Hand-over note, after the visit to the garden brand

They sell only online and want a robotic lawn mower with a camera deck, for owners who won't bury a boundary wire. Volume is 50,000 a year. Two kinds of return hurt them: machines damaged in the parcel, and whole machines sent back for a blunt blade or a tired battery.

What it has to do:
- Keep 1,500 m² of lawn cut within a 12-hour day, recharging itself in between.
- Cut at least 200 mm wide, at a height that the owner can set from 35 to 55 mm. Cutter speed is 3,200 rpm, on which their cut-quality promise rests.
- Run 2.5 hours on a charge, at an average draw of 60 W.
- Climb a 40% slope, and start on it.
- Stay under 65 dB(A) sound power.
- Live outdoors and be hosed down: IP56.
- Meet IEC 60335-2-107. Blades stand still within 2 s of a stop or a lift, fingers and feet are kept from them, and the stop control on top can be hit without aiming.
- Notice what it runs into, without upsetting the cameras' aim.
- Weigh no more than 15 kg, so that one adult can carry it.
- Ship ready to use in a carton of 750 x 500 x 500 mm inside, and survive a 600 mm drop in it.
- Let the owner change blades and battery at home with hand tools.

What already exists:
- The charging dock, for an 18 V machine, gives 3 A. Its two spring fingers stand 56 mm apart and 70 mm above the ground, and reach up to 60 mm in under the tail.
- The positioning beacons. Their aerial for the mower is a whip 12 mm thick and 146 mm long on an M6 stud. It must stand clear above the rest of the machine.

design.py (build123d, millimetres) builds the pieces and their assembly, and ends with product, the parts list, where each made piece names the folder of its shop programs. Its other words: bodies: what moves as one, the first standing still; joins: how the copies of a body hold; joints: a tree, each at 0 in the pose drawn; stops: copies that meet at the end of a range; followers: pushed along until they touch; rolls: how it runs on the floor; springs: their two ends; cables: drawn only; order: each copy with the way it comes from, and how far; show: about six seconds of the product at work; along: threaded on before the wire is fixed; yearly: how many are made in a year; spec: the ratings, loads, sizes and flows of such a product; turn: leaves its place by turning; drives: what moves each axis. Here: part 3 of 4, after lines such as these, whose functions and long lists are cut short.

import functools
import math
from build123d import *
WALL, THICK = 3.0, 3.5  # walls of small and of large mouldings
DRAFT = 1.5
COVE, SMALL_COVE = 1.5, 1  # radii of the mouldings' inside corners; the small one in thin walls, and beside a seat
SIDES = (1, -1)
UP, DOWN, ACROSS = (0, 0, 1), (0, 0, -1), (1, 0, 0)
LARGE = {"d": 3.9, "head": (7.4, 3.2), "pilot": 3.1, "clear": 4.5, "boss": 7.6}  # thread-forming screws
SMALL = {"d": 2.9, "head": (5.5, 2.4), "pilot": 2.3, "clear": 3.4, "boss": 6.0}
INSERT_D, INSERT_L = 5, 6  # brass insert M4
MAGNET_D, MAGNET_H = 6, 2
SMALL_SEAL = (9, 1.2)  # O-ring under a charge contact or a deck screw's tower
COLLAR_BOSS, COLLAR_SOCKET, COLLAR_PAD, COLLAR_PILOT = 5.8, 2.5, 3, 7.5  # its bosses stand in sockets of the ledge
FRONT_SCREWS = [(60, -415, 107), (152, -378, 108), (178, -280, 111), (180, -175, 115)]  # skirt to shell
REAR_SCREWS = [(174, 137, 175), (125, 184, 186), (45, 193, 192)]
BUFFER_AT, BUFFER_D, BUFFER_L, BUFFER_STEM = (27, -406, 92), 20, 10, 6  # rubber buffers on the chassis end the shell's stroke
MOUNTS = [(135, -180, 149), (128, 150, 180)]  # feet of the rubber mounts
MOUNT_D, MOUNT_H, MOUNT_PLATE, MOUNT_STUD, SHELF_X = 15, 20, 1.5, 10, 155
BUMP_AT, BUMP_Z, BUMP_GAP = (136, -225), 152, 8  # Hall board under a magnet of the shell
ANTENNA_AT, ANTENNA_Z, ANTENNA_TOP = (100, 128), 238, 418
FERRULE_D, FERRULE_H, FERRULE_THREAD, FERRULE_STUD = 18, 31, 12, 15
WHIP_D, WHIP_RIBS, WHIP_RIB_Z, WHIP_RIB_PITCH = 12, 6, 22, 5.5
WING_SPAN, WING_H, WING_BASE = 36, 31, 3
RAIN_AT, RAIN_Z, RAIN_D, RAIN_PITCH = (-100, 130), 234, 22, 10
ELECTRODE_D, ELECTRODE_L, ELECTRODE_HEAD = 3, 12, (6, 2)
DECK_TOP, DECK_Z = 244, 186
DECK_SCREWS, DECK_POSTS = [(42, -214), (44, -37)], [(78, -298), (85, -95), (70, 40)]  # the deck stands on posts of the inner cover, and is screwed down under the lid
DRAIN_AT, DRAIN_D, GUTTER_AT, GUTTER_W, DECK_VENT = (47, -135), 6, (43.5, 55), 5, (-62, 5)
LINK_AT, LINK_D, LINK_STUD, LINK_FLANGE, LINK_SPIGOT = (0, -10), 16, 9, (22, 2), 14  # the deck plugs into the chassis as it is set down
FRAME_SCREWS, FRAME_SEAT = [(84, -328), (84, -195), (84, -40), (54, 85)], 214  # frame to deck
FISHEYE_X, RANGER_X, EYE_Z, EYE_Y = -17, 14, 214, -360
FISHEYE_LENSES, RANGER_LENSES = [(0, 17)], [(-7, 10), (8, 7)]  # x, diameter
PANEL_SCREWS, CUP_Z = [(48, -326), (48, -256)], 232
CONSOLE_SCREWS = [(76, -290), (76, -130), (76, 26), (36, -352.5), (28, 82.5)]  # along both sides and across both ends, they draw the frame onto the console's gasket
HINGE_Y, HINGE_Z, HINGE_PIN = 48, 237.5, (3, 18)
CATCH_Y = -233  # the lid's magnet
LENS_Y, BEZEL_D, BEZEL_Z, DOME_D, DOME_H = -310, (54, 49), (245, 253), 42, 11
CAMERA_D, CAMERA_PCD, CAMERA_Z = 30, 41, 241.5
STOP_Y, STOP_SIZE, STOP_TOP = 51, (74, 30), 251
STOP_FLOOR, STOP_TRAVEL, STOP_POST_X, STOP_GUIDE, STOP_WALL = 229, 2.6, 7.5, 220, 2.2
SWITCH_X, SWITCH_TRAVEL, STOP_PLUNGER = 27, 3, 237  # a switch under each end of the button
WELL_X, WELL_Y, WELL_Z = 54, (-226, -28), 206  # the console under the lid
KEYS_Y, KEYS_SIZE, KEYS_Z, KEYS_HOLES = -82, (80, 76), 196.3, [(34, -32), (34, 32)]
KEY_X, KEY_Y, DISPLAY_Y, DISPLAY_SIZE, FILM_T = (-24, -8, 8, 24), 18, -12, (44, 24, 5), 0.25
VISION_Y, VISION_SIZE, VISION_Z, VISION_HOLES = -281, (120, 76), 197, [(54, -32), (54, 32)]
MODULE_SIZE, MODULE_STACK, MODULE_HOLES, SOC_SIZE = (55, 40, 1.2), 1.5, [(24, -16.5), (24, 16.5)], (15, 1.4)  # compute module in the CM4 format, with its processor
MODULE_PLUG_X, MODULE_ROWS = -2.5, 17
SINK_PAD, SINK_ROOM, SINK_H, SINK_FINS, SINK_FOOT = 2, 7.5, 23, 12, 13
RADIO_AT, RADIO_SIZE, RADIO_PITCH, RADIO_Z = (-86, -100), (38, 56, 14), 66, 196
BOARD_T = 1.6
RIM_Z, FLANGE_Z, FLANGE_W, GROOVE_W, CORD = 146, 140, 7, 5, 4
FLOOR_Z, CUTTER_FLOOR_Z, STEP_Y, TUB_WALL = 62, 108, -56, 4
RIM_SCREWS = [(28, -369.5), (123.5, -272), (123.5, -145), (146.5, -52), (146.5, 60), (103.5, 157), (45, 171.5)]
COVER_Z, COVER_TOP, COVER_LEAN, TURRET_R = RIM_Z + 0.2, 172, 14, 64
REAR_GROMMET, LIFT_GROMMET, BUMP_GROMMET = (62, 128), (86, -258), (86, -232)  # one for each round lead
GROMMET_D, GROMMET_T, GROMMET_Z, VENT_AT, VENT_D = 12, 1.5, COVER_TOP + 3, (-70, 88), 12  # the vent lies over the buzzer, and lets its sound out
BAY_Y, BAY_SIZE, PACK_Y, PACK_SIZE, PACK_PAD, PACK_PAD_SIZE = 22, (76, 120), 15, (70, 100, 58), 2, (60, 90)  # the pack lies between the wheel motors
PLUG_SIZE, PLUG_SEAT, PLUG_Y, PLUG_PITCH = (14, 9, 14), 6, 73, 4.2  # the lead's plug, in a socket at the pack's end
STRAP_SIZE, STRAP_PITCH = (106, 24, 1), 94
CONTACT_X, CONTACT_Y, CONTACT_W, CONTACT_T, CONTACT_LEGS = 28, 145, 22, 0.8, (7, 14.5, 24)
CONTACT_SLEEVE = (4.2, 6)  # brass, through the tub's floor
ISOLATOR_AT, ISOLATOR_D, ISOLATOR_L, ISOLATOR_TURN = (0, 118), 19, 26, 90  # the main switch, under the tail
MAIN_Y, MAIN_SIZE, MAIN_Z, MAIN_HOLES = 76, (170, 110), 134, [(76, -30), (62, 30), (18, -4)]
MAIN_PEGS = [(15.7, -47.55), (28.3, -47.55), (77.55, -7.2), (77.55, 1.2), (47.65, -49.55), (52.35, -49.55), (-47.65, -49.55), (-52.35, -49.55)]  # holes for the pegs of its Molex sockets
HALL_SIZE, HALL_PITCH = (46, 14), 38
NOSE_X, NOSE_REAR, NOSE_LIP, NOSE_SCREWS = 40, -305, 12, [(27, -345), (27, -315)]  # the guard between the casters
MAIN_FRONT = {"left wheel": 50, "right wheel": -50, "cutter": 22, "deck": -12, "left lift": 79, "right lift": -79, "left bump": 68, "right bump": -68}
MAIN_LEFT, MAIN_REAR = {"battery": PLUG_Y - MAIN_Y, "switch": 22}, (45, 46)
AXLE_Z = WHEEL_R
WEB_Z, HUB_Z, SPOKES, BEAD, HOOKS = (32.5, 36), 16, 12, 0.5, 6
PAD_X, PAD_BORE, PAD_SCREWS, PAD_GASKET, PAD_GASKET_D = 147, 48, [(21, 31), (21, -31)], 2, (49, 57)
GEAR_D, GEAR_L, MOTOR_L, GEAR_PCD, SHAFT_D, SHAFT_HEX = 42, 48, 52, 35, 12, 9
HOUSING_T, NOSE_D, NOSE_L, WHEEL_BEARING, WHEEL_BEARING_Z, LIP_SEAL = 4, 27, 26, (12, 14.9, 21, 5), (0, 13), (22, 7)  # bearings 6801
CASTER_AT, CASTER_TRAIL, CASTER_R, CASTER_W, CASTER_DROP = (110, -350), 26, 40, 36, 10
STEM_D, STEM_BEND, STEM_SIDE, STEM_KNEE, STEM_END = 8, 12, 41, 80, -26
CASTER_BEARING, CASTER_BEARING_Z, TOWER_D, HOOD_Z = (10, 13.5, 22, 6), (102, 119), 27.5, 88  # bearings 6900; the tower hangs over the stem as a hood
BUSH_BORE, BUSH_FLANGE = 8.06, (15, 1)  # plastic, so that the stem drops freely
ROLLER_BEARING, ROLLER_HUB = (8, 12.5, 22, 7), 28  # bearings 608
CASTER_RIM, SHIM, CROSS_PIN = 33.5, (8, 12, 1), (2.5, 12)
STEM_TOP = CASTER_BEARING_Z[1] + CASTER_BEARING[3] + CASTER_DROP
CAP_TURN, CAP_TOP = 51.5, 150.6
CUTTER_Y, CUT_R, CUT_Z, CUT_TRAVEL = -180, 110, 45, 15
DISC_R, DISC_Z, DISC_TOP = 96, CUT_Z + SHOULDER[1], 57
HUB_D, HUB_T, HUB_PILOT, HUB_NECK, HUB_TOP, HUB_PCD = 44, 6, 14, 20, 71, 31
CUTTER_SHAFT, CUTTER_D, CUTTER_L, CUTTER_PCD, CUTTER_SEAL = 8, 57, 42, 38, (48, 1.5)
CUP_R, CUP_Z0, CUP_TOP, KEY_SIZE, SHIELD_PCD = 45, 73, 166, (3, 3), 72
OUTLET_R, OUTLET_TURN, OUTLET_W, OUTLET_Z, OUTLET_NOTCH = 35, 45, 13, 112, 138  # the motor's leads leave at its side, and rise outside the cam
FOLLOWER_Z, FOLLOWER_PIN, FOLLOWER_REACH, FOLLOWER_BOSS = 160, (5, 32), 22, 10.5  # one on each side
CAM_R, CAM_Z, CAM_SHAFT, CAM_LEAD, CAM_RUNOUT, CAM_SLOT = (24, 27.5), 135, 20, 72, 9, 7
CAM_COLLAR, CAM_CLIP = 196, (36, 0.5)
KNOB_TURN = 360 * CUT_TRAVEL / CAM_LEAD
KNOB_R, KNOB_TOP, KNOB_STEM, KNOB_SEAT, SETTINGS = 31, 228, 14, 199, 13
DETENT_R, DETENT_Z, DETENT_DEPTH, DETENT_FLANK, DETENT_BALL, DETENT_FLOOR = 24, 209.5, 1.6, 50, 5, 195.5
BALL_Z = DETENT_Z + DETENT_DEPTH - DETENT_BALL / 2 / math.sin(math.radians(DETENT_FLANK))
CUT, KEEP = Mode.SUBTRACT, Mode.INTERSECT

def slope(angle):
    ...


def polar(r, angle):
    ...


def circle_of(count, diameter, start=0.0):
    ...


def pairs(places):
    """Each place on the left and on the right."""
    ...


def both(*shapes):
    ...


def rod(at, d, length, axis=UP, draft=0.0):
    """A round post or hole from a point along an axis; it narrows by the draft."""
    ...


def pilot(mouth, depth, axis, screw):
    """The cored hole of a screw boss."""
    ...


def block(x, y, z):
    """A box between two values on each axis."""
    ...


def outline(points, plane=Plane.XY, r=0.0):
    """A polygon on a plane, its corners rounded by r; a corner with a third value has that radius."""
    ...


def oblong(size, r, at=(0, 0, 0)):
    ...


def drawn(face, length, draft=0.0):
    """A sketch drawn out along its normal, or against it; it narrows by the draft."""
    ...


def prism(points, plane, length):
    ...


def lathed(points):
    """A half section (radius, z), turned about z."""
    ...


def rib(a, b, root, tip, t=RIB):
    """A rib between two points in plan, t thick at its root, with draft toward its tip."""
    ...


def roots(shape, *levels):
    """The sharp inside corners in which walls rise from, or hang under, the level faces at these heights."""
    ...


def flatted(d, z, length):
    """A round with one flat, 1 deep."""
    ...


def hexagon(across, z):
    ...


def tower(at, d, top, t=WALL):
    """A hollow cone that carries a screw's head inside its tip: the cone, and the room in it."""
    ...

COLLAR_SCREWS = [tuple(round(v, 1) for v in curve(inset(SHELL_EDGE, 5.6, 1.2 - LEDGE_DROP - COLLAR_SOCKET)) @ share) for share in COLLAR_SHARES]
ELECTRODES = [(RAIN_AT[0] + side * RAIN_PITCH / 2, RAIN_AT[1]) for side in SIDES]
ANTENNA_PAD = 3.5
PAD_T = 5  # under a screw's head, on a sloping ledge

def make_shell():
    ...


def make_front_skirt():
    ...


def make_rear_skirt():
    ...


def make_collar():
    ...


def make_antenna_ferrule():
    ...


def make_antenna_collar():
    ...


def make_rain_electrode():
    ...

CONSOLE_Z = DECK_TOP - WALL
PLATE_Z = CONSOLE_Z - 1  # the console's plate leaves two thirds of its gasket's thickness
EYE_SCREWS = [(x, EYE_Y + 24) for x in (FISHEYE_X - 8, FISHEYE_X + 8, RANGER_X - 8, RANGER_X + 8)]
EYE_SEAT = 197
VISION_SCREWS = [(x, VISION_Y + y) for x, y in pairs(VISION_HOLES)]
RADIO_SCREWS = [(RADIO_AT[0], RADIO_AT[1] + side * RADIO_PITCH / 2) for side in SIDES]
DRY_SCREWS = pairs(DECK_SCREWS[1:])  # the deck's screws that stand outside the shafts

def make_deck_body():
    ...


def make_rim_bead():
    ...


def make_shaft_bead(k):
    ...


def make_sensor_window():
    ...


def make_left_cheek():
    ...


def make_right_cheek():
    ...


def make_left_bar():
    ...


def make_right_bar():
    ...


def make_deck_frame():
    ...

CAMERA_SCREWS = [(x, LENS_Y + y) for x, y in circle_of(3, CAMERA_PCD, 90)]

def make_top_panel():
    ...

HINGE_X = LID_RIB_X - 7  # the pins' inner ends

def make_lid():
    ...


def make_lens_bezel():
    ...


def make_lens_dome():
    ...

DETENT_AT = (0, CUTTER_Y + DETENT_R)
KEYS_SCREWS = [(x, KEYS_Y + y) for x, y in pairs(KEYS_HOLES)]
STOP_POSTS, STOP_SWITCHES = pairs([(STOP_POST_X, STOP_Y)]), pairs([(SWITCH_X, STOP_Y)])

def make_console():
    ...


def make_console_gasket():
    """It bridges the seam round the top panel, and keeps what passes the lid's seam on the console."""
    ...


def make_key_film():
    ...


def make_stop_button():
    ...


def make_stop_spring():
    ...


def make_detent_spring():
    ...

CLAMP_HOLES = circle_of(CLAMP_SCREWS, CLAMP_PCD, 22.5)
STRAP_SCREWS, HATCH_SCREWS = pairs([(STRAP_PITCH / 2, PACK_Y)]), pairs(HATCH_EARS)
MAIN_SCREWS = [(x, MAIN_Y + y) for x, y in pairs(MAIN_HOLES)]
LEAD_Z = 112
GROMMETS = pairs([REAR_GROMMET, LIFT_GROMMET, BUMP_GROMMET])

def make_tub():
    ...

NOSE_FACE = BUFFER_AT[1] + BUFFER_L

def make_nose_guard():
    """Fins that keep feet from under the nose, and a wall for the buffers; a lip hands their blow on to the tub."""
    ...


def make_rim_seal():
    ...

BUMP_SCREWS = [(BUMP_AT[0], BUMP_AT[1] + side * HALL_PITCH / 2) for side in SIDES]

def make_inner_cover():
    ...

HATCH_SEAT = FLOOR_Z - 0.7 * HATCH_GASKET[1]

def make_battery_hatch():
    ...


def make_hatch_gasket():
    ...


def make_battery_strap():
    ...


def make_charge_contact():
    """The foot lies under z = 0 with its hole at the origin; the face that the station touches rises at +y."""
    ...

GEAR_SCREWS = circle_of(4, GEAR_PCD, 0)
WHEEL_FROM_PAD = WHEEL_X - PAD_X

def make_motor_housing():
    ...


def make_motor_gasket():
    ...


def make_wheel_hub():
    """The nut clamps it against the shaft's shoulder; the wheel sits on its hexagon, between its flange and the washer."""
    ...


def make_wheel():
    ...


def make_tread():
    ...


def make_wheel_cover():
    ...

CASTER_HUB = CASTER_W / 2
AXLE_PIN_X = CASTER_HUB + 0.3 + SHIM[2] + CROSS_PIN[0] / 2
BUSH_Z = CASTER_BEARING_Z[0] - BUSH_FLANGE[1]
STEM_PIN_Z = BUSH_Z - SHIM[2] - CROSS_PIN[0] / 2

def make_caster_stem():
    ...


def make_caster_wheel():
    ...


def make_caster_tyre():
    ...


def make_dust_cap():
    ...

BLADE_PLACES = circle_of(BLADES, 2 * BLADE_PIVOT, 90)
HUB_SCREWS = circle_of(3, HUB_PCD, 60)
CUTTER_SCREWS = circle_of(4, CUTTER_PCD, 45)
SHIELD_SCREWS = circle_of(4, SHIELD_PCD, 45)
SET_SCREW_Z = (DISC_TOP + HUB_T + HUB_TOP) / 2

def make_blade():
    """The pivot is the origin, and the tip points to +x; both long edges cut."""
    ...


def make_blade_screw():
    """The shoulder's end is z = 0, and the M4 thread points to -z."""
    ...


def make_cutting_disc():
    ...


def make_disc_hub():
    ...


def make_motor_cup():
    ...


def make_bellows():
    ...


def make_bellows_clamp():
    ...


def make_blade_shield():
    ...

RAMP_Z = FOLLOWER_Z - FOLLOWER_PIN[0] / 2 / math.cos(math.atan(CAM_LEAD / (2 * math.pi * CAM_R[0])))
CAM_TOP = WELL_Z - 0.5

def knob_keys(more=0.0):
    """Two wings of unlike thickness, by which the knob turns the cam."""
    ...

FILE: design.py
def cam_rooms():
    """The height cam's hollow from below, round the blind boss of the knob's screw, and its socket for the knob."""
    shoulder, roof, r = DECK_Z - WALL - 0.5, KNOB_SEAT - WALL, LARGE["boss"] / 2
    return (lathed([(0, CAM_Z), (11.1, CAM_Z), (10.5, shoulder - 3, COVE), (7, shoulder - 1.5, COVE), (6.8, roof, SMALL_COVE), (r + 0.15, roof, SMALL_COVE), (r, KNOB_SEAT - 13.5), (0, KNOB_SEAT - 13.5)]),
            rod((0, 0, KNOB_SEAT), KNOB_STEM + 0.3, 10, UP, -DRAFT).fuse(*knob_keys(0.25), pilot((0, 0, KNOB_SEAT), 11, DOWN, LARGE)))


def knob_stem():
    """The knob's hollow stem, and the room in it for its screw."""
    return tower((0, 0, KNOB_TOP - 1), KNOB_STEM, KNOB_SEAT)


def make_height_cam():
    (inner, outer), shoulder, turn = CAM_R, DECK_Z - WALL - 0.5, KNOB_TURN + CAM_RUNOUT
    rise = CAM_LEAD * turn / 180
    high = RAMP_Z + rise / 2
    helix = lambda r: Edge.make_helix(CAM_LEAD, rise, r, (0, 0, high - rise), lefthand=True).rotate(Axis.Z, 180 + turn)
    with BuildPart() as cam:
        revolve(outline([(0, CAM_Z), (outer + 0.4, CAM_Z), (outer, high + 1), (inner, high + 1), (inner - 0.4, CAM_Z + WALL, COVE), (14, CAM_Z + WALL, COVE), (13.5, shoulder),
                         (CAM_SHAFT / 2, shoulder, SMALL_COVE), (CAM_SHAFT / 2, DECK_Z), (CAM_SHAFT / 2 - 0.2, CAM_TOP - 5), (CAM_SHAFT / 2 - 1.2, CAM_TOP), (0, CAM_TOP)], Plane.XZ), Axis.Z)
        # two left-handed ramps, on which the cup's pins ride
        ramp = Solid.extrude(Face.make_surface_from_curves(helix(inner - 3), helix(outer + 3)), (0, 0, 45))
        add([ramp, ramp.rotate(Axis.Z, 180)], mode=CUT)
        # with the knob off, the cam turns on to these slots; the pins pass them, and the inner cover lifts away
        add([drawn(oblong((CAM_SLOT, 12), 0, (0, side * (FOLLOWER_REACH + 5), CAM_Z - 1)), 46, -0.55) for side in SIDES], mode=CUT)
        add(cam_rooms(), mode=CUT)
    return cam.part


def make_height_knob():
    foot, ceiling = WELL_Z + 1, KNOB_TOP - 2.4
    notch = prism([(-5 * slope(DETENT_FLANK), DETENT_Z + DETENT_DEPTH - 5), (5 * slope(DETENT_FLANK), DETENT_Z + DETENT_DEPTH - 5), (0, DETENT_Z + DETENT_DEPTH)], Plane.YZ.offset(DETENT_R - 3), 6)
    with BuildPart() as knob:
        revolve(outline([(0, KNOB_TOP), (KNOB_R - 2.5, KNOB_TOP), (KNOB_R - 0.6, KNOB_TOP - 2), (KNOB_R, foot), (KNOB_R - 2, foot), (KNOB_R - 2.6, ceiling), (0, ceiling)], Plane.XZ), Axis.Z)
        add([rib(polar(KNOB_R - 1.5, a), polar(KNOB_R + 1, a), foot, KNOB_TOP - 3, 2.4) for a in range(15, 360, 30)])  # grip
        add(drawn(oblong((4, 7), 1.9, (0, -KNOB_R - 2, foot)), 8, 1.5))  # pointer, which meets the end stops
        for r, z in ((DETENT_R, DETENT_Z), (14, WELL_Z)):  # detent ring; thrust ring
            add(lathed([(r - 1, z), (r + 1, z), (r + 1.2, ceiling + 1), (r - 1.2, ceiling + 1)]))
        add(knob_stem()[0])
        fillet(roots(knob.part, ceiling), SMALL_COVE)
        add([notch.rotate(Axis.Z, 90 - KNOB_TURN + k * 2 * KNOB_TURN / (SETTINGS - 1)) for k in range(SETTINGS)], mode=CUT)
        add(knob_keys())
        add([knob_stem()[1], rod((0, 0, KNOB_SEAT), LARGE["clear"], WALL)], mode=CUT)
    return knob.part


# ---- Boards and the heat sink


def bare_board(size, holes, r=3, pegs=(), peg_d=3):
    with BuildPart() as board:
        extrude(oblong(size, r), BOARD_T)
        with Locations(holes):
            Hole(1.6)
        for at in pegs:
            add(rod((*at, 0), peg_d, BOARD_T), mode=CUT)
    return board.part


def make_main_board():
    return bare_board(MAIN_SIZE, pairs(MAIN_HOLES), pegs=MAIN_PEGS)


def make_vision_board():
    return bare_board(VISION_SIZE, pairs(VISION_HOLES), pegs=pairs(MODULE_HOLES), peg_d=3.7)


def make_key_board():
    return bare_board(KEYS_SIZE, pairs(KEYS_HOLES))


def make_hall_board():
    return bare_board(HALL_SIZE, circle_of(2, HALL_PITCH), 1)


SOC_TOP = MODULE_STACK + MODULE_SIZE[2] + SOC_SIZE[1]


def sink_section():
    """A bridge over the vision board: feet at its edges, a pedestal over the processor, fins on top."""
    half, pad, low, deck = VISION_SIZE[0] / 2, SOC_SIZE[0] / 2, SOC_TOP + 0.8 * SINK_PAD, SINK_ROOM + THICK
    leg = half - SINK_FOOT
    points = [(pad, low), (pad, SINK_ROOM), (leg, SINK_ROOM), (leg, 0), (half, 0), (half, WALL), (leg + 2.5, WALL), (leg + 2.5, deck)]
    for k in range(SINK_FINS // 2):
        x = (SINK_FINS / 2 - k - 0.5) * 2 * (leg + 2) / SINK_FINS
        points += [(x + 1.1, deck), (x + 0.7, SINK_H), (x - 0.7, SINK_H), (x - 1.1, deck)]
    return points + [(-x, z) for x, z in points[::-1]]


def make_heat_sink():
    with BuildPart() as sink:
        extrude(outline(sink_section(), Plane.XZ), VISION_SIZE[1] / 2, both=True)
        add([rod((*at, 0), SMALL["clear"], WALL) for at in pairs(VISION_HOLES)], mode=CUT)
    return sink.part


def make_pack_pad():
    with BuildPart() as pad:
        extrude(oblong(PACK_PAD_SIZE, 5), PACK_PAD)
    return pad.part


# ---- Bought parts, drawn simply


def turned(*points):
    with BuildPart() as part:
        revolve(outline(points, Plane.XZ), Axis.Z)
    return part.part


def make_ring(bore, outside, width):
    return turned((bore / 2, 0), (outside / 2, 0), (outside / 2, width), (bore / 2, width))


def make_screw(d, length, head, socket, point=0.4, dome=0.25):
    """A screw from under its head; the shank points to -z."""
    r, (across, high) = d / 2, head
    with BuildPart() as screw:
        revolve(outline([(0, -length), (max(r - point, 0.4), -length), (r, point - length), (r, 0), (across / 2, 0), (across / 2, high * (1 - 2 * dome)), (across / 2 * (1 - 1.4 * dome), high), (0, high)], Plane.XZ), Axis.Z)
        with BuildSketch(Plane.XY.offset(high)):
            RegularPolygon(socket / 2, 6, major_radius=False)
        extrude(amount=-0.55 * high, mode=CUT)
    return screw.part


def make_tapping_screw(screw, length):
    return make_screw(screw["d"], length, screw["head"], 0.65 * screw["d"], 0.8 * screw["d"])


def make_nut(d, across, high, collar=0.0):
    with BuildPart() as nut:
        with BuildSketch():
            RegularPolygon(across / 2, 6, major_radius=False)
        extrude(amount=high)
        if collar:
            add(rod((0, 0, high), across - 0.3, collar))
        Hole(d / 2)
    return nut.part


def make_pin(d, length):
    return turned((0, 0), (d / 2 - 0.2, 0), (d / 2, 0.3), (d / 2, length - 0.3), (d / 2 - 0.2, length), (0, length))


def make_set_screw():
    with BuildPart() as screw:
        revolve(outline([(0, -6), (1.5, -6), (2, -5.5), (2, 0), (0, 0)], Plane.XZ), Axis.Z)
        with BuildSketch():
            RegularPolygon(1, 6, major_radius=False)
        extrude(amount=-2, mode=CUT)
    return screw.part


def make_ball():
    with BuildPart() as ball:
        Sphere(DETENT_BALL / 2)
    return ball.part


def make_o_ring(bore, cord):
    with BuildPart() as seal:
        Torus((bore + cord) / 2, cord / 2)
    return seal.part


def make_grommet():
    """Its cone snaps through the panel; one round lead is pushed through its skin."""
    r, under = GROMMET_D / 2, -GROMMET_T
    return turned((0, 2), (r + 1.2, 2), (r + 2, 1.2), (r + 2, 0), (r, 0), (r, under), (r + 1, under), (r - 0.6, under - 2.4), (4, under - 2.4), (4, 1.4), (0, 1.4))


def make_vent():
    """A cap over a membrane, on an M12 stud."""
    r = VENT_D / 2
    return turned((3, -11), (r, -11), (r, 0), (9, 0), (9, 5), (7.5, 6.5), (0, 6.5), (0, 3), (3, 3))


def make_link_socket():
    """From the face of its sealing flange: a shroud with a lead-in, and a keyed stud."""
    (flange, t), bore, top = LINK_FLANGE, LINK_SPIGOT / 2 + 0.1, DECK_Z - COVER_TOP - LINK_FLANGE[1] - 0.5
    with BuildPart() as socket:
        revolve(outline([(0, 0), (flange / 2, 0), (flange / 2, t), (bore + 2, t), (bore + 2, top), (bore + 1, top), (bore, top - 1.5), (bore, t + 1), (0, t + 1)], Plane.XZ), Axis.Z)
        add(flatted(LINK_D, -LINK_STUD, LINK_STUD))
    return socket.part


def make_link_plug():
    """The same, with a spigot that seals in the shroud."""
    (flange, t), r, top = LINK_FLANGE, LINK_SPIGOT / 2, DECK_Z - COVER_TOP - LINK_FLANGE[1] - 1.5
    with BuildPart() as plug:
        revolve(outline([(0, 0), (flange / 2, 0), (flange / 2, t), (r, t), (r, top - 1), (r - 1, top), (0, top)], Plane.XZ), Axis.Z)
        add(flatted(LINK_D, -LINK_STUD, LINK_STUD))
    return plug.part


def make_isolator():
    """From the face of its sealing head; two tabs at the far end."""
    with BuildPart() as switch:
        add([rod((0, 0, 0), ISOLATOR_D + 5, 2), flatted(ISOLATOR_D, -ISOLATOR_L, ISOLATOR_L), *both(block((3.6, 4.4), (-3.2, 3.2), (-ISOLATOR_L - 8, -ISOLATOR_L)))])
        add(rod((0, 0, 2), 10.1, 14, DOWN), mode=CUT)
    return switch.part


def make_isolator_knob():
    with BuildPart() as knob:
        add([rod((0, 0, -12), 10, 14.2), rod((0, 0, 2.2), ISOLATOR_D + 3, 2), drawn(oblong((6, ISOLATOR_D + 1), 2.5, (0, 0, 4.2)), 9, 3)])
    return knob.part


def make_buffer():
    """Its barb snaps through the panel."""
    r, stem = BUFFER_D / 2, BUFFER_STEM / 2
    return turned((0, BUFFER_L), (r - 2, BUFFER_L), (r, 0), (stem, 0), (stem, -WALL), (stem + 1.2, -WALL), (stem - 1, -WALL - 5), (0, -WALL - 5))


def make_stem_bush():
    (flange, t), r, top = BUSH_FLANGE, CASTER_BEARING[0] / 2, CASTER_BEARING_Z[1] + CASTER_BEARING[3] - BUSH_Z
    return turned((BUSH_BORE / 2 + 0.5, 0), (flange / 2, 0), (flange / 2, t), (r, t), (r, top), (BUSH_BORE / 2, top), (BUSH_BORE / 2, 0.5))


def make_module():
    """Over the carrier's face: two rows of plugs, the board and the processor."""
    x, y, t = MODULE_SIZE
    with BuildPart() as module:
        extrude(oblong((x, y), 3, (0, 0, MODULE_STACK)), t)
        extrude(oblong((SOC_SIZE[0], SOC_SIZE[0]), 0, (0, 0, MODULE_STACK + t)), SOC_SIZE[1])
        add([block((MODULE_PLUG_X - 11, MODULE_PLUG_X + 11), (side * MODULE_ROWS - 1, side * MODULE_ROWS + 1), (0, MODULE_STACK)) for side in SIDES])
        add([rod((*at, MODULE_STACK), 2.7, t) for at in pairs(MODULE_HOLES)], mode=CUT)
    return module.part


def make_standoff():
    """Tapped M2.5; its spigot is soldered into the board."""
    return turned((1.25, -1.4), (1.8, -1.4), (1.8, 0), (2.55, 0), (2.55, MODULE_STACK), (1.25, MODULE_STACK))


def make_radio():
    with BuildPart() as radio:
        extrude(oblong(RADIO_SIZE[:2], 3), RADIO_SIZE[2])
        extrude(oblong((12, RADIO_PITCH + 9), 3), 2)
        add([rod((*at, 0), SMALL["clear"], 2) for at in circle_of(2, RADIO_PITCH, 90)], mode=CUT)
    return radio.part


def make_lip_seal():
    (d, w), r = LIP_SEAL, SHAFT_D / 2
    return turned((r, 0), (d / 2, 0), (d / 2, w), (d / 2 - 1.2, w), (d / 2 - 1.2, 1.5), (r + 1.8, 1.5), (r + 1.8, w - 1), (r, w - 2), (r + 0.6, 1.5))


def make_mount_foot():
    """The rubber mount's lower plate, tapped M4."""
    return turned((2, 0), (MOUNT_D / 2, 0), (MOUNT_D / 2, MOUNT_PLATE), (3.5, MOUNT_PLATE), (3.5, 6), (0, 6), (0, 5), (2, 5))


def make_mount_rubber():
    return turned((3.5, MOUNT_PLATE), (MOUNT_D / 2, MOUNT_PLATE), (MOUNT_D / 2 - 1.5, MOUNT_H / 2), (MOUNT_D / 2, MOUNT_H - MOUNT_PLATE), (0, MOUNT_H - MOUNT_PLATE), (0, 6), (3.5, 6))


def make_mount_head():
    """Its upper plate, with an M4 stud."""
    return turned((0, MOUNT_H - MOUNT_PLATE), (MOUNT_D / 2, MOUNT_H - MOUNT_PLATE), (MOUNT_D / 2, MOUNT_H), (2, MOUNT_H), (2, MOUNT_H + MOUNT_STUD), (0, MOUNT_H + MOUNT_STUD))


def make_wheel_motor():
    """Gearbox, motor and Hall cap, behind the mounting face."""
    r, rear = GEAR_D / 2, -GEAR_L - MOTOR_L
    with BuildPart() as motor:
        revolve(outline([(SHAFT_D / 2 + 0.05, -0.8), (9, -0.8), (9, 0), (r - 1, 0), (r, -1), (r, -GEAR_L), (r - 1, -GEAR_L), (r - 1, -GEAR_L - 2), (r, -GEAR_L - 2), (r, rear + 9), (r - 1.5, rear + 9), (r - 2, rear), (0, rear), (0, -16.1), (SHAFT_D / 2 + 0.05, -16.1)], Plane.XZ), Axis.Z)
        add([rod((*at, 0), 3, 8, DOWN) for at in GEAR_SCREWS], mode=CUT)
    return motor.part


SHAFT_SEAT, SHAFT_NUT, SHAFT_END = (WHEEL_FROM_PAD + z for z in (HUB_Z, WEB_Z[1], WEB_Z[1] + 13))


def make_wheel_motor_shaft():
    with BuildPart() as shaft:
        add([rod((0, 0, -16), SHAFT_D, SHAFT_SEAT + 16), drawn(hexagon(SHAFT_HEX, SHAFT_SEAT), SHAFT_NUT - SHAFT_SEAT - 0.5), rod((0, 0, SHAFT_NUT - 0.5), 8, SHAFT_END - SHAFT_NUT + 0.5)])
    return shaft.part


def make_cutter_motor():
    """Its rear bearing's hub centres the height cam until the cover is on."""
    r, face, rear = CUTTER_D / 2, CUP_Z0 + WALL, CUP_Z0 + WALL + CUTTER_L
    with BuildPart() as motor:
        revolve(outline([(5.05, face - 2), (12.5, face - 2), (12.5, face), (r, face), (r, rear - 3), (r - 3, rear), (10, rear), (9, rear + 3), (0, rear + 3), (0, face + 30.1), (5.05, face + 30.1)], Plane.XZ), Axis.Z)
        add(block((r - 2, OUTLET_R + 4), (-OUTLET_W / 2, OUTLET_W / 2), (OUTLET_Z - 12, OUTLET_Z)).rotate(Axis.Z, OUTLET_TURN))
        add([rod((*at, face), 4, 7) for at in CUTTER_SCREWS], mode=CUT)
    return motor.part


def make_cutter_motor_shaft():
    low = DISC_TOP - WALL + 0.4
    with BuildPart() as shaft:
        add([rod((0, 0, HUB_TOP), 10, CUP_Z0 + WALL + 30 - HUB_TOP), rod((0, 0, low), CUTTER_SHAFT, HUB_TOP - low)])
        add([block((CUTTER_SHAFT / 2 - 0.5, 6), (-4, 4), (low, HUB_TOP - 1)), rod((0, 0, low), 4, 9)], mode=CUT)
    return shaft.part


PLUG_AT = (0, PLUG_Y - PACK_Y, PLUG_SEAT)
PLUG_PINS = [(x * PLUG_PITCH, side * PLUG_PITCH / 2) for x in (-1, 0, 1) for side in SIDES]

def make_battery_pack():
    """With a socket for the lead's plug, low on one end."""
    (x, y, z), (wide, long, high) = PLUG_AT, PLUG_SIZE
    with BuildPart() as pack:
        extrude(oblong(PACK_SIZE[:2], 6), PACK_SIZE[2])
        fillet(pack.edges().filter_by(Plane.XY), 2)
        extrude(oblong((wide + 4, long + 6), 0, (x, y - 1, z - 2)), high / 2 + 2)
        extrude(oblong((wide, long), 0, PLUG_AT), high / 2, mode=CUT)
    return pack.part


def make_battery_plug():
    """The wires run down inside it to the socket's pins."""
    with BuildPart() as plug:
        extrude(oblong(PLUG_SIZE[:2], 0), PLUG_SIZE[2])
        with Locations(PLUG_PINS):
            Hole(1.3)
    return plug.part


def make_ring_terminal():
    with BuildPart() as terminal:
        add([rod((0, 0, 0), 8, 0.8), block((0, 8), (-1.5, 1.5), (0, 0.8)), rod((7, 0, 2.2), 4.2, 7, ACROSS)])
        add([rod((0, 0, 0), 4.3, 0.8), rod((7, 0, 2.2), 2.6, 7, ACROSS)], mode=CUT)
    return terminal.part


def make_whip():
    r, top = WHIP_D / 2, ANTENNA_TOP - ANTENNA_Z - WING_BASE - FERRULE_H
    waves = [(radius, WHIP_RIB_Z + (k + share) * WHIP_RIB_PITCH) for k in range(WHIP_RIBS) for radius, share in ((r, 0), (r - 1.5, 0.2), (r - 1.5, 0.45), (r, 0.65))]
    return turned((0, -8), (3, -8), (3, 0), (r, 0), *waves, (r - 0.3, top - 1), (r - 1.3, top), (0, top))


def make_stop_switch():
    """Its head lies on the panel; two tabs hang below."""
    with BuildPart() as switch:
        revolve(outline([(0, -20), (6, -20), (6, 0), (7.5, 0), (7.5, 2), (4.05, 2), (4.05, -8), (0, -8)], Plane.XZ), Axis.Z)
        add(both(block((2.3, 2.8), (-1.4, 1.4), (-25, -20))))
    return switch.part


def make_stop_plunger():
    return turned((0, SWITCH_TRAVEL - 8), (4, SWITCH_TRAVEL - 8), (4, STOP_PLUNGER - STOP_FLOOR), (0, STOP_PLUNGER - STOP_FLOOR))


def make_panoramic_camera():
    """From the face of its flange."""
    r = CAMERA_D / 2
    with BuildPart() as camera:
        revolve(outline([(0, -18), (r + 1, -18), (r + 1, -2), (25, -2), (25, 0), (r, 0), (r, 12), (11, 14), (11, 13), (9.5, 13), (9.5, 15), (7, 16), (7, 15), (5.5, 15), (5.5, 16.5), (3, 17.6), (0, 18)], Plane.XZ), Axis.Z)
        add([rod((*at, 0), SMALL["clear"], 2, DOWN) for at in circle_of(3, CAMERA_PCD, 90)], mode=CUT)
    return camera.part


def make_eye(lenses):
    """A sensor module that looks to -y from the origin, on a foot with two holes."""
    foot = EYE_SEAT - EYE_Z
    with BuildPart() as eye:
        add([block((-14, 14), (6, 18), (foot, 12)), block((-12.5, 12.5), (6, 29), (foot, foot + 2))])
        add([rod((x, 6, 0), d, 6, (0, -1, 0), 8) for x, d in lenses])
        add([rod((x, 0, 0), 0.55 * d, 1.2, (0, 1, 0), 35) for x, d in lenses] + [rod((x, 24, foot), SMALL["clear"], 2) for x in (-8, 8)], mode=CUT)
    return eye.part


def make_slab(x, y, z):
    with BuildPart() as slab:
        Box(x, y, z, align=(Align.CENTER, Align.CENTER, Align.MIN))
    return slab.part


# ---- Places


def put(at, axis=UP, x=None):
    """A copy's place: its origin, and where its z points."""
    return Plane(at, x_dir=x, z_dir=axis).location


CUTTER = Location((0, CUTTER_Y, 0))
PADS = [put((side * PAD_X, 0, AXLE_Z), (side, 0, 0), DOWN) for side in SIDES]
WHEELS = [place * Pos(0, 0, WHEEL_FROM_PAD) for place in PADS]
CASTERS = [Location((*at, 0)) for at in pairs([CASTER_AT])]
CAPS = [Location((side * CASTER_AT[0], CASTER_AT[1], 0), (0, 0, CAP_TURN if side > 0 else -CAP_TURN)) for side in SIDES]
ANTENNA = Location((*ANTENNA_AT, ANTENNA_Z))
TERMINAL_Z = FLOOR_Z + TUB_WALL  # on the brass sleeve, so that no plastic lies in the joint
MODULE = Location((0, VISION_Y, VISION_Z + BOARD_T))
ISOLATOR = put((*ISOLATOR_AT, FLOOR_Z), DOWN, ACROSS)
BUMPS = [Location((side * BUMP_AT[0], BUMP_AT[1], BUMP_Z), (0, 0, side * 90)) for side in SIDES]


if __name__ == "__main__":
    large, long_large = (make_tapping_screw(LARGE, length) for length in (13, 16))
    small, middle, long_small = (make_tapping_screw(SMALL, length) for length in (9.5, 13, 16))
    m4 = {length: make_screw(4, length, (7.6, 2.2), 2.5) for length in (8, 12, 16)}
    m3 = make_screw(3, 10, (5.5, 3), 2.5, dome=0.05)
    insert, magnet = turned((2, 0), (2, -INSERT_L), (INSERT_D / 2, -INSERT_L), (INSERT_D / 2, 0)), make_pin(MAGNET_D, MAGNET_H)
    wide_washer, shim, cross_pin = make_ring(4.3, 12, 1), make_ring(SHIM[0] + 0.1, *SHIM[1:]), make_ring(1.5, *CROSS_PIN)
    wheel_inner, wheel_outer = make_ring(*WHEEL_BEARING[:2], WHEEL_BEARING[3]), make_ring(WHEEL_BEARING[1] + 0.3, *WHEEL_BEARING[2:])
    caster_inner, caster_outer = make_ring(*CASTER_BEARING[:2], CASTER_BEARING[3]), make_ring(CASTER_BEARING[1] + 0.3, *CASTER_BEARING[2:])
    roller_inner, roller_outer = make_ring(*ROLLER_BEARING[:2], ROLLER_BEARING[3]), make_ring(ROLLER_BEARING[1] + 0.3, *ROLLER_BEARING[2:])
    small_seal, spring_washer, vent, vent_nut, link_nut = make_o_ring(*SMALL_SEAL), make_ring(4.3, 9, 1), make_vent(), make_nut(VENT_D, 18, 6), make_nut(LINK_D, 19, 3)
    copies = lambda piece, places: [place * piece for place in places]
    on = lambda frames, *places: [frame * place for frame in frames for place in places]
    up = lambda places, z: [put((x, y, z)) for x, y in places]
    down = lambda places, z: [put((x, y, z), DOWN) for x, y in places]
    seat, mounts = FLANGE_Z + WALL, [Location(at) for at in pairs(MOUNTS)]
    contacts = pairs([(CONTACT_X, CONTACT_Y)])
    rollers, span = on(CASTERS, put((0, CASTER_TRAIL, CASTER_R), ACROSS)), CASTER_HUB - ROLLER_BEARING[3]
    roller_seats = on(rollers, Pos(0, 0, span), Pos(0, 0, -CASTER_HUB))
    mount_seats = on(mounts[:2], put((0, 0, COVER_Z - MOUNTS[0][2]), DOWN)) + on(mounts[2:], put((0, 0, -WALL), DOWN))

    assembly = Compound(children=[
        Location() * make_tub(),  # Tub-1
        Location() * make_rim_seal(),  # Rim seal-1
        Location() * make_inner_cover(),  # Inner cover-1
        *copies(large, down(pairs(RIM_SCREWS), FLANGE_Z)),  # Rim screw
        *copies(make_grommet(), up(GROMMETS, GROMMET_Z)),  # Grommet
        *copies(vent, up([VENT_AT], COVER_TOP) + down([DECK_VENT], DECK_Z)),  # Membrane vent
        *copies(vent_nut, down([VENT_AT], COVER_TOP - THICK) + up([DECK_VENT], DECK_Z + THICK)),  # Vent nut
        Location((*LINK_AT, COVER_TOP)) * make_link_socket(),  # Deck socket-1
        put((*LINK_AT, DECK_Z), DOWN, ACROSS) * make_link_plug(),  # Deck plug-1
        *copies(link_nut, down([LINK_AT], COVER_TOP - THICK) + up([LINK_AT], DECK_Z + THICK)),  # Connector nut
        Location() * make_nose_guard(),  # Nose guard-1
        *copies(long_large, down(pairs(NOSE_SCREWS), CUTTER_FLOOR_Z - WALL)),  # Nose screw
        *copies(make_buffer(), [put((x, NOSE_FACE, z), (0, -1, 0)) for x, _, z in pairs([BUFFER_AT])]),  # Nose buffer
        ISOLATOR * make_isolator(),  # Main switch-1
        ISOLATOR * make_isolator_knob(),  # Main switch knob-1
        Location((*ISOLATOR_AT, FLOOR_Z + TUB_WALL)) * make_nut(ISOLATOR_D, 22, 3),  # Main switch nut-1
        Location((0, PACK_Y, FLOOR_Z)) * make_battery_pack(),  # Battery pack-1
        Location((0, PACK_Y, FLOOR_Z + PACK_SIZE[2])) * make_pack_pad(),  # Pack pad-1
        Location((0, PACK_Y, FLOOR_Z)) * Pos(PLUG_AT) * make_battery_plug(),  # Battery plug-1
        Location((0, PACK_Y, FLOOR_Z - STRAP_SIZE[2])) * make_battery_strap(),  # Battery strap-1
        *copies(large, down(STRAP_SCREWS, FLOOR_Z - STRAP_SIZE[2])),  # Strap screw
        Location((0, BAY_Y, HATCH_SEAT)) * make_hatch_gasket(),  # Hatch gasket-1
        Location() * make_battery_hatch(),  # Battery hatch-1
        *copies(large, down(HATCH_SCREWS, HATCH_SEAT - WALL)),  # Hatch screw
        *copies(small_seal, up(contacts, FLOOR_Z + 0.375 * SMALL_SEAL[1])),  # Contact O-ring
        *copies(make_charge_contact(), up(contacts, FLOOR_Z)),  # Charge contact
        *copies(m4[16], down(contacts, FLOOR_Z - CONTACT_T)),  # Contact screw
        *copies(make_ring(*CONTACT_SLEEVE, TUB_WALL), up(contacts, FLOOR_Z)),  # Contact sleeve
        *copies(make_ring_terminal(), [put((x, y, TERMINAL_Z), UP, (x, 0, 0)) for x, y in contacts]),  # Ring terminal
        *copies(spring_washer, up(contacts, TERMINAL_Z + 0.8)),  # Contact washer
        *copies(make_nut(4, 7, 3.2, 1.8), up(contacts, TERMINAL_Z + 1.8)),  # Contact nut
        Location((0, MAIN_Y, MAIN_Z)) * make_main_board(),  # Main board-1
        *copies(small, up(MAIN_SCREWS, MAIN_Z + BOARD_T)),  # Main board screw
        *copies(make_motor_housing(), PADS),  # Motor housing
        *copies(make_motor_gasket(), on(PADS, Pos(0, 0, -PAD_GASKET))),  # Motor gasket
        *copies(large, on(PADS, *up(pairs(PAD_SCREWS), HOUSING_T))),  # Housing screw
        *copies(make_wheel_motor(), PADS),  # Wheel gearmotor
        *copies(make_wheel_motor_shaft(), PADS),  # Wheel gearmotor shaft
        *copies(m3, on(PADS, *up(GEAR_SCREWS, HOUSING_T))),  # Gearmotor screw
        *copies(wheel_outer, on(PADS, *(Pos(0, 0, z) for z in WHEEL_BEARING_Z))),  # Wheel bearing outer ring
        *copies(wheel_inner, on(PADS, *(Pos(0, 0, z) for z in WHEEL_BEARING_Z))),  # Wheel bearing inner ring
        *copies(make_lip_seal(), on(PADS, put((0, 0, NOSE_L - 0.5), DOWN))),  # Lip seal
        *copies(make_wheel_hub(), WHEELS),  # Wheel hub
        *copies(make_wheel(), WHEELS),  # Drive wheel
        *copies(make_tread(), WHEELS),  # Tread
        *copies(make_ring(8.4, 24, 2), on(WHEELS, Pos(0, 0, WEB_Z[1]))),  # Wheel washer
        *copies(make_nut(8, 13, 6.8, 2.7), on(WHEELS, Pos(0, 0, WEB_Z[1] + 2))),  # Wheel nut
        *copies(make_wheel_cover(), WHEELS),  # Wheel cover
        *copies(caster_outer, on(CASTERS, *(Pos(0, 0, z) for z in CASTER_BEARING_Z))),  # Caster bearing outer ring
        *copies(caster_inner, on(CASTERS, *(Pos(0, 0, z) for z in CASTER_BEARING_Z))),  # Caster bearing inner ring
        *copies(make_stem_bush(), on(CASTERS, Pos(0, 0, BUSH_Z))),  # Stem bush
        *copies(make_caster_stem(), CASTERS),  # Caster stem
        *copies(make_caster_wheel(), rollers),  # Caster wheel
        *copies(make_caster_tyre(), rollers),  # Caster tyre
        *copies(roller_outer, roller_seats),  # Roller bearing outer ring
        *copies(roller_inner, roller_seats),  # Roller bearing inner ring
        *copies(make_ring(STEM_D + 0.3, 11, 2 * span), on(rollers, Pos(0, 0, -span))),  # Bearing spacer
        *copies(shim, on(CASTERS, *(put((side * (CASTER_HUB + 0.3), CASTER_TRAIL, CASTER_R), (side, 0, 0)) for side in SIDES))),  # Axle shim
        *copies(cross_pin, on(CASTERS, *(put((side * AXLE_PIN_X, CASTER_TRAIL - CROSS_PIN[1] / 2, CASTER_R), (0, 1, 0)) for side in SIDES))),  # Axle pin
        *copies(shim, on(CASTERS, Pos(0, 0, BUSH_Z - SHIM[2]))),  # Stem shim
        *copies(cross_pin, on(CASTERS, put((-CROSS_PIN[1] / 2, 0, STEM_PIN_Z), ACROSS))),  # Stem pin
        *copies(wide_washer, on(CASTERS, Pos(0, 0, STEM_TOP))),  # Stem washer
        *copies(make_ring(4.1, 10, 3), on(CASTERS, Pos(0, 0, STEM_TOP + 1))),  # Lift magnet
        *copies(m4[12], on(CASTERS, Pos(0, 0, STEM_TOP + 4))),  # Stem screw, thread lock
        *copies(make_hall_board(), on(CAPS, Pos(0, 0, seat)) + BUMPS),  # Hall board
        *copies(make_dust_cap(), CAPS),  # Dust cap
        *copies(long_small, on(CAPS, *up(circle_of(2, HALL_PITCH), CAP_TOP))),  # Cap screw
        *copies(small, up(pairs(BUMP_SCREWS), BUMP_Z + BOARD_T)),  # Bump board screw
        CUTTER * make_motor_cup(),  # Motor cup-1
        CUTTER * Pos(0, 0, CUP_Z0 + WALL - 0.375 * CUTTER_SEAL[1]) * make_o_ring(*CUTTER_SEAL),  # Cutter O-ring-1
        CUTTER * make_cutter_motor(),  # Cutter motor-1
        CUTTER * make_cutter_motor_shaft(),  # Cutter motor shaft-1
        *copies(m4[8], on([CUTTER], *down(CUTTER_SCREWS, CUP_Z0))),  # Cutter motor screw, thread lock
        *copies(make_pin(*FOLLOWER_PIN), [CUTTER * put((side * FOLLOWER_REACH, 0, FOLLOWER_Z), (side, 0, 0)) for side in SIDES]),  # Follower pin
        CUTTER * make_bellows(),  # Bellows-1
        CUTTER * make_bellows_clamp(),  # Bellows clamp-1
        *copies(small, on([CUTTER], *down(CLAMP_HOLES, CUTTER_FLOOR_Z - 3.5))),  # Clamp screw
        CUTTER * make_blade_shield(),  # Blade shield-1
        *copies(large, on([CUTTER], *down(SHIELD_SCREWS, CUP_Z0 - 1 - WALL))),  # Shield screw
        CUTTER * make_disc_hub(),  # Disc hub-1
        CUTTER * put((CUTTER_SHAFT / 2 + 5.5, 0, SET_SCREW_Z), ACROSS) * make_set_screw(),  # Hub set screw, thread lock-1
        CUTTER * Pos(0, 0, DISC_TOP - WALL - 1) * wide_washer,  # Hub washer-1
        CUTTER * put((0, 0, DISC_TOP - WALL - 1), DOWN) * m4[8],  # Hub screw, thread lock-1
        CUTTER * make_cutting_disc(),  # Cutting disc-1
        *copies(m4[8], on([CUTTER], *down(HUB_SCREWS, DISC_TOP - WALL))),  # Disc screw, thread lock
        *copies(insert, on([CUTTER], *down(BLADE_PLACES, DISC_Z))),  # Blade insert
        *copies(make_blade(), [CUTTER * put((x, y, CUT_Z), UP, (x, y, 0)) for x, y in BLADE_PLACES]),  # Blade
        *copies(make_blade_screw(), on([CUTTER], *down(BLADE_PLACES, DISC_Z))),  # Blade screw, thread lock
        CUTTER * make_height_cam(),  # Height cam-1
        CUTTER * Pos(0, 0, DECK_Z - WALL + 1.2) * make_o_ring(CAM_SHAFT, 2),  # Cam O-ring-1
        CUTTER * Pos(0, 0, CAM_COLLAR + 0.5) * make_ring(CAM_SHAFT - 0.35, *CAM_CLIP),  # Cam clip-1
        CUTTER * make_height_knob(),  # Height knob-1
        CUTTER * Pos(0, 0, KNOB_SEAT + WALL) * large,  # Knob screw-1
        Location((*DETENT_AT, DETENT_FLOOR)) * make_detent_spring(),  # Detent spring-1
        Location((*DETENT_AT, BALL_Z)) * make_ball(),  # Detent ball-1
        Location() * make_shell(),  # Shell-1
        Location() * make_front_skirt(),  # Front skirt-1
        Location() * make_rear_skirt(),  # Rear skirt-1
        *copies(long_large, [put((x, y, z - PAD_T - 1), DOWN) for x, y, z in pairs(FRONT_SCREWS + REAR_SCREWS)]),  # Skirt screw
        Location() * make_collar(),  # Collar-1
        *copies(small, [put((x, y, z - COLLAR_PAD), DOWN) for x, y, z in pairs(COLLAR_SCREWS)]),  # Collar screw
        *copies(magnet, up(pairs([BUMP_AT]), BUMP_Z + BUMP_GAP)),  # Bump magnet
        *copies(insert, on(mounts, put((0, 0, MOUNT_H), DOWN))),  # Mount insert
        *copies(make_mount_head(), mounts),  # Mount upper plate
        *copies(make_mount_rubber(), mounts),  # Mount rubber
        *copies(make_mount_foot(), mounts),  # Mount lower plate
        *copies(spring_washer, mount_seats),  # Mount washer
        *copies(m4[8], on(mount_seats, Pos(0, 0, 1))),  # Mount screw
        ANTENNA * make_antenna_collar(),  # Antenna collar-1
        ANTENNA * Pos(0, 0, WING_BASE) * make_antenna_ferrule(),  # Antenna ferrule-1
        ANTENNA * put((0, 0, -ANTENNA_PAD), DOWN) * make_ring(13, 20.5, 1),  # Antenna washer-1
        ANTENNA * put((0, 0, -ANTENNA_PAD - 1), DOWN) * make_nut(FERRULE_THREAD, 18, 6),  # Antenna nut-1
        ANTENNA * Pos(0, 0, WING_BASE + FERRULE_H) * make_whip(),  # Whip antenna-1
        *copies(make_rain_electrode(), up(ELECTRODES, RAIN_Z)),  # Rain electrode
        Location() * make_deck_body(),  # Deck body-1
        Location() * make_rim_bead(),  # Rim bead-1
        Location() * make_shaft_bead(0),  # Well bead-1
        Location() * make_shaft_bead(1),  # Stop bead-1
        *copies(small_seal, up(DRY_SCREWS, DECK_Z + THICK - 0.375 * SMALL_SEAL[1])),  # Tower O-ring
        *copies(long_large, up(pairs(DECK_SCREWS), DECK_Z + THICK + WALL)),  # Deck screw
        Location() * make_sensor_window(),  # Sensor window-1
        Location() * make_left_cheek(),  # Left cheek-1
        Location() * make_right_cheek(),  # Right cheek-1
        Location() * make_left_bar(),  # Left bar-1
        Location() * make_right_bar(),  # Right bar-1
        Location((FISHEYE_X, EYE_Y, EYE_Z)) * make_eye(FISHEYE_LENSES),  # Fisheye camera-1
        Location((RANGER_X, EYE_Y, EYE_Z)) * make_eye(RANGER_LENSES),  # Range sensor-1
        *copies(small, up(EYE_SCREWS, EYE_SEAT + 2)),  # Sensor screw
        Location((0, VISION_Y, VISION_Z)) * make_vision_board(),  # Vision board-1
        *copies(middle, up(VISION_SCREWS, VISION_Z + BOARD_T + WALL)),  # Vision board screw
        *copies(make_standoff(), on([MODULE], *up(pairs(MODULE_HOLES), 0))),  # Module standoff
        MODULE * make_module(),  # Compute module-1
        *copies(make_screw(2.5, 4, (4.5, 2.5), 2, 0.3, 0.05), on([MODULE], *up(pairs(MODULE_HOLES), MODULE_STACK + MODULE_SIZE[2]))),  # Module screw
        MODULE * Pos(0, 0, SOC_TOP) * make_slab(SOC_SIZE[0], SOC_SIZE[0], SINK_PAD),  # Thermal pad-1
        MODULE * make_heat_sink(),  # Heat sink-1
        Location((*RADIO_AT, RADIO_Z)) * make_radio(),  # Radio module-1
        *copies(small, up(RADIO_SCREWS, RADIO_Z + 2)),  # Radio screw
        Location() * make_deck_frame(),  # Deck frame-1
        *copies(large, down(pairs(FRAME_SCREWS), FRAME_SEAT - WALL)),  # Frame screw
        Location() * make_console(),  # Console-1
        Location((0, 0, PLATE_Z)) * make_console_gasket(),  # Console gasket-1
        *copies(small, down(pairs(CONSOLE_SCREWS), CUP_Z - 2.5)),  # Console screw
        Location() * make_top_panel(),  # Top panel-1
        *copies(small, down(pairs(PANEL_SCREWS), CUP_Z - 2.5)),  # Panel screw
        Location((0, LENS_Y, BEZEL_Z[0])) * make_lens_bezel(),  # Lens bezel-1
        Location((0, LENS_Y, BEZEL_Z[1] - 1)) * make_lens_dome(),  # Lens dome-1
        Location((0, LENS_Y, CAMERA_Z)) * make_panoramic_camera(),  # Panoramic camera-1
        *copies(small, down(CAMERA_SCREWS, CAMERA_Z - 2)),  # Camera screw
        Location() * make_lid(),  # Lid-1
        *copies(make_pin(*HINGE_PIN), [put((side * HINGE_X, HINGE_Y, HINGE_Z), (side, 0, 0)) for side in SIDES]),  # Hinge pin
        *copies(magnet, [put((0, CATCH_Y, CONSOLE_Z), way) for way in (UP, DOWN)]),  # Catch magnet
        Location((0, KEYS_Y, KEYS_Z - BOARD_T)) * make_key_board(),  # Key board-1
        *copies(small, down(KEYS_SCREWS, KEYS_Z - BOARD_T)),  # Key board screw
        Location((0, KEYS_Y + DISPLAY_Y, KEYS_Z)) * make_slab(*DISPLAY_SIZE),  # Display-1
        Location((0, KEYS_Y, WELL_Z)) * make_key_film(),  # Key film-1
        Location((0, STOP_Y, 0)) * make_stop_button(),  # Stop button-1
        *copies(make_stop_spring(), up(STOP_POSTS, STOP_FLOOR)),  # Stop spring
        *copies(wide_washer, down(STOP_POSTS, STOP_GUIDE)),  # Stop washer
        *copies(large, down(STOP_POSTS, STOP_GUIDE - 1)),  # Stop screw
        *copies(make_stop_switch(), up(STOP_SWITCHES, STOP_FLOOR)),  # Stop switch
        *copies(make_stop_plunger(), up(STOP_SWITCHES, STOP_FLOOR)),  # Stop switch plunger
        *copies(make_nut(12, 14, 3), down(STOP_SWITCHES, STOP_FLOOR - WALL)),  # Stop switch nut
    ])


# ---- The product


def n(name, *numbers):
    """Copies of a piece by their numbers."""
    return [f"{name}-{k}" for k in numbers]


def every(name, count):
    return n(name, *range(1, count + 1))


def made(folder, material, finish, **more):
    return {"folder": folder, "material": material, "finish": finish, **more}


def bought(name, material, finish, grams, **more):
    return {"bought": name, "material": material, "finish": finish, "grams": grams, **more}


def thread(male, d, pitch, start, end):
    return {"male": male, "d": d, "pitch": pitch, "from": list(start), "to": list(end)}


def step(copies, way=None, travel=None, **more):
    copies = [copies] if isinstance(copies, str) else copies
    return {"put": copies, **({"from": list(way), "travel": travel} if way else {}), **more}


def joint(name, kind, on, moves, at, axis, limits=None, **more):
    return {"name": name, "type": kind, "on": on, "moves": moves, "at": list(at), "axis": list(axis), **({"range": list(limits)} if limits else {}), **more}


def cable(d, cores, *corners, moves=None, finish="black rubber"):
    """A cable along straight runs, bent round their corners to 3.3 diameters. moves: the body that carries its first points, and how many."""
    points = [Vector(*p) for p in corners]
    ways = [(b - a).normalized() for a, b in zip(points, points[1:])]
    stops = [(points[0], ways[0])]
    for corner, a, b in zip(points[1:], ways, ways[1:]):
        back = 3.3 * d * slope(a.get_angle(b) / 2)
        stops += [(corner - a * back, a), (corner + b * back, b)]
    stops.append((points[-1], ways[-1]))
    body, count = moves or ("chassis", 0)
    return {"d": d, "cores": cores, "finish": finish, "through": [[body if k < count else "chassis", [round(v, 1) for v in at], [round(v, 3) for v in way]] for k, (at, way) in enumerate(stops)]}


def sensor_cable(hand, side, kind, *corners):
    """From a Hall board over the cover, through its grommet and along the tub's wall; drawn for the left side."""
    (x, y), lane = (LIFT_GROMMET, 1.6) if kind == "lift" else (BUMP_GROMMET, -1.6)
    socket = abs(MAIN_FRONT[f"{hand} {kind}"])
    run = [*corners, (x, y, OVER_COVER), (x, y, 148), (99 + lane, y + 25, 131), (99 + lane, -140, 131), (socket + 8, -60, 146), (socket, -10, 146), (socket, 4, PLUG_Z), (socket, MAIN_EDGE, PLUG_Z)]
    return cable(2, 3, *((side * a, b, c) for a, b, c in run), finish="grey rubber")


def shell_cable(side, cores, *corners):
    """From the shell through a drip loop and its grommet, and in a service loop to its socket; drawn for the left side."""
    (x, y), socket = REAR_GROMMET, (MAIN_REAR[0], MAIN_Y + MAIN_REAR[1])
    run = [*corners, (x + 26, y + 26, COVER_TOP + 1), (x, y + 26, COVER_TOP + 1), (x, y + 26, 196), (x, y, 196), (x, y, 157), (x, 60, 157), (socket[0] - 4, 60, 157), (socket[0], socket[1], 157), (*socket, MAIN_Z + BOARD_T + 6)]
    return cable(2.4, cores, *((side * a, b, c) for a, b, c in run), moves=("shell", 2))


def cutter_cable(d, cores, lane):
    """Up the cup beside the cam, out through the notches and in a bow to the main board."""
    at = lambda r, z: (*(Vector(r, lane).rotate(Axis.Z, OUTLET_TURN) + (0, CUTTER_Y)).to_tuple()[:2], z)
    x, top = MAIN_FRONT["cutter"] - lane, OUTLET_NOTCH + 11
    return cable(d, cores, at(OUTLET_R, OUTLET_Z), at(OUTLET_R, top), at(92 - lane / 2, top), (66 - lane, -75 - lane / 2, top - 3), (x, -35 - lane / 2, PLUG_Z + 2), (x, MAIN_EDGE, PLUG_Z + 2), moves=("cutter", 4))


def pack_wire(x, y):
    """From a pin of the pack's plug through the bay's notch to the main board."""
    lane, y = 0.55 * x, PLUG_Y + y
    return cable(2.1, 1, (x, y, FLOOR_Z + PLUG_SEAT), (x, y, LEAD_Z - lane), (108 + lane, y, LEAD_Z - lane), (108 + lane, y, PLUG_Z + 2 + lane), (MAIN_SIZE[0] / 2, y, PLUG_Z + 2 + lane), finish="red rubber" if x > 0 else "black rubber")


def isolator_wire(side):
    (x, y), z, pin = ISOLATOR_AT, 110 - 2 * side, MAIN_Y + MAIN_LEFT["switch"] - 2.5 * side
    return cable(3.4, 1, (x + 4 * side, y, FLOOR_Z + ISOLATOR_L + 8), (x + 4 * side, y, z), (76, y, z), (110, pin, z), (110, pin, PLUG_Z), (MAIN_SIZE[0] / 2, pin, PLUG_Z), finish="red rubber")


HANDS = [("left", 1, 1), ("right", -1, 2)]  # name, side, number of its copies
SILVER, BLACK, GREY, GUNMETAL, DARK = "#c9ccd2 paint", "#1c1d1f plastic", "#3b3d41 plastic", "#55575c paint", "#2e2f32 plastic"
GEARMOTOR = "brushless planetary gear motor 42 mm, 18 V, 25 W, 76:1, 45 rpm, 4 N m, Hall encoder"
CUTTER_MOTOR = "brushless motor 57 mm, 18 V, 80 W, 3200 rpm down to 15 V, 0.24 N m, Hall encoder, sealed ball bearings"
MOUNT = "rubber buffer mount 15 x 20 M4, stud 10 mm and tapped hole"
STOP_SWITCH = "sealed panel push switch 12 mm, normally closed, momentary, 3 mm travel, 2 A"
MAIN_SWITCH = "sealed rotary panel switch 19 mm, on-off, 20 A at 24 V DC, IP67"

MAIN_EDGE, PLUG_Z, MOTOR_TAIL = MAIN_Y - MAIN_SIZE[1] / 2, MAIN_Z + BOARD_T + 3, PAD_X - GEAR_L - MOTOR_L
NOSE_EDGE, TAIL_EDGE, EYE_PLUG_Z, TAB_Z = VISION_Y - VISION_SIZE[1] / 2, VISION_Y + VISION_SIZE[1] / 2, VISION_Z + BOARD_T + 2, STOP_FLOOR - 25
OVER_COVER, LINK_TOP = GROMMET_Z + 9, DECK_Z + LINK_STUD
CAP_RUN = [(CASTER_AT[0] + x, CASTER_AT[1] + y, z) for r, z in ((HALL_SIZE[1] / 2 - 2, 146.2), (17, 146.2), (31, 157), (38, OVER_COVER)) for x, y in [polar(r, CAP_TURN + 90)]]
CABLE_RUNS = [
    *(pack_wire(*pin) for pin in PLUG_PINS), *(isolator_wire(side) for side in SIDES),
    *(entry for hand, side, _ in HANDS for x in [MAIN_FRONT[f"{hand} wheel"]] for entry in (
        cable(2.2, 1, (side * (CONTACT_X + 14), CONTACT_Y, TERMINAL_Z + 2.2), (side * 2 * CONTACT_X, CONTACT_Y, TERMINAL_Z + 2.2), (side * 2 * CONTACT_X, CONTACT_Y, PLUG_Z), (side * 2, CONTACT_Y, PLUG_Z), (side * 2, MAIN_Y + MAIN_SIZE[1] / 2 - 10, PLUG_Z), finish="red rubber" if side > 0 else "black rubber"),
        cable(4.6, 8, (side * (MOTOR_TAIL + 5), 1.5 - GEAR_D / 2, AXLE_Z), (side * (MOTOR_TAIL + 5), -40, AXLE_Z), (x, -40, PLUG_Z + 2), (x, MAIN_EDGE, PLUG_Z + 2)),
        sensor_cable(hand, side, "lift", *CAP_RUN, (DECK_POSTS[0][0] + 13, DECK_POSTS[0][1], OVER_COVER)),
        sensor_cable(hand, side, "bump", (BUMP_AT[0] - HALL_SIZE[1] / 2 + 2, BUMP_AT[1], BUMP_Z + 2.6), (117, BUMP_AT[1], BUMP_Z + 2.6), (110, BUMP_AT[1] - 5, OVER_COVER)),
    )),
    cutter_cable(5.8, 3, -2), cutter_cable(3.4, 5, 3.2),
    shell_cable(1, 4, (*ANTENNA_AT, ANTENNA_Z + WING_BASE + FERRULE_H - 8), (*ANTENNA_AT, 205)),
    shell_cable(-1, 2, (-RAIN_AT[0], RAIN_AT[1], RAIN_Z - ELECTRODE_L - 10), (-RAIN_AT[0], RAIN_AT[1], 200)),
    *(cable(1, 1, (x, y, RAIN_Z - ELECTRODE_L), (x, y, RAIN_Z - ELECTRODE_L - 3), (RAIN_AT[0] + 0.6 * side, y, RAIN_Z - ELECTRODE_L - 7), (RAIN_AT[0] + 0.6 * side, y, RAIN_Z - ELECTRODE_L - 10), moves=("shell", 6)) for side, (x, y) in zip(SIDES, ELECTRODES)),
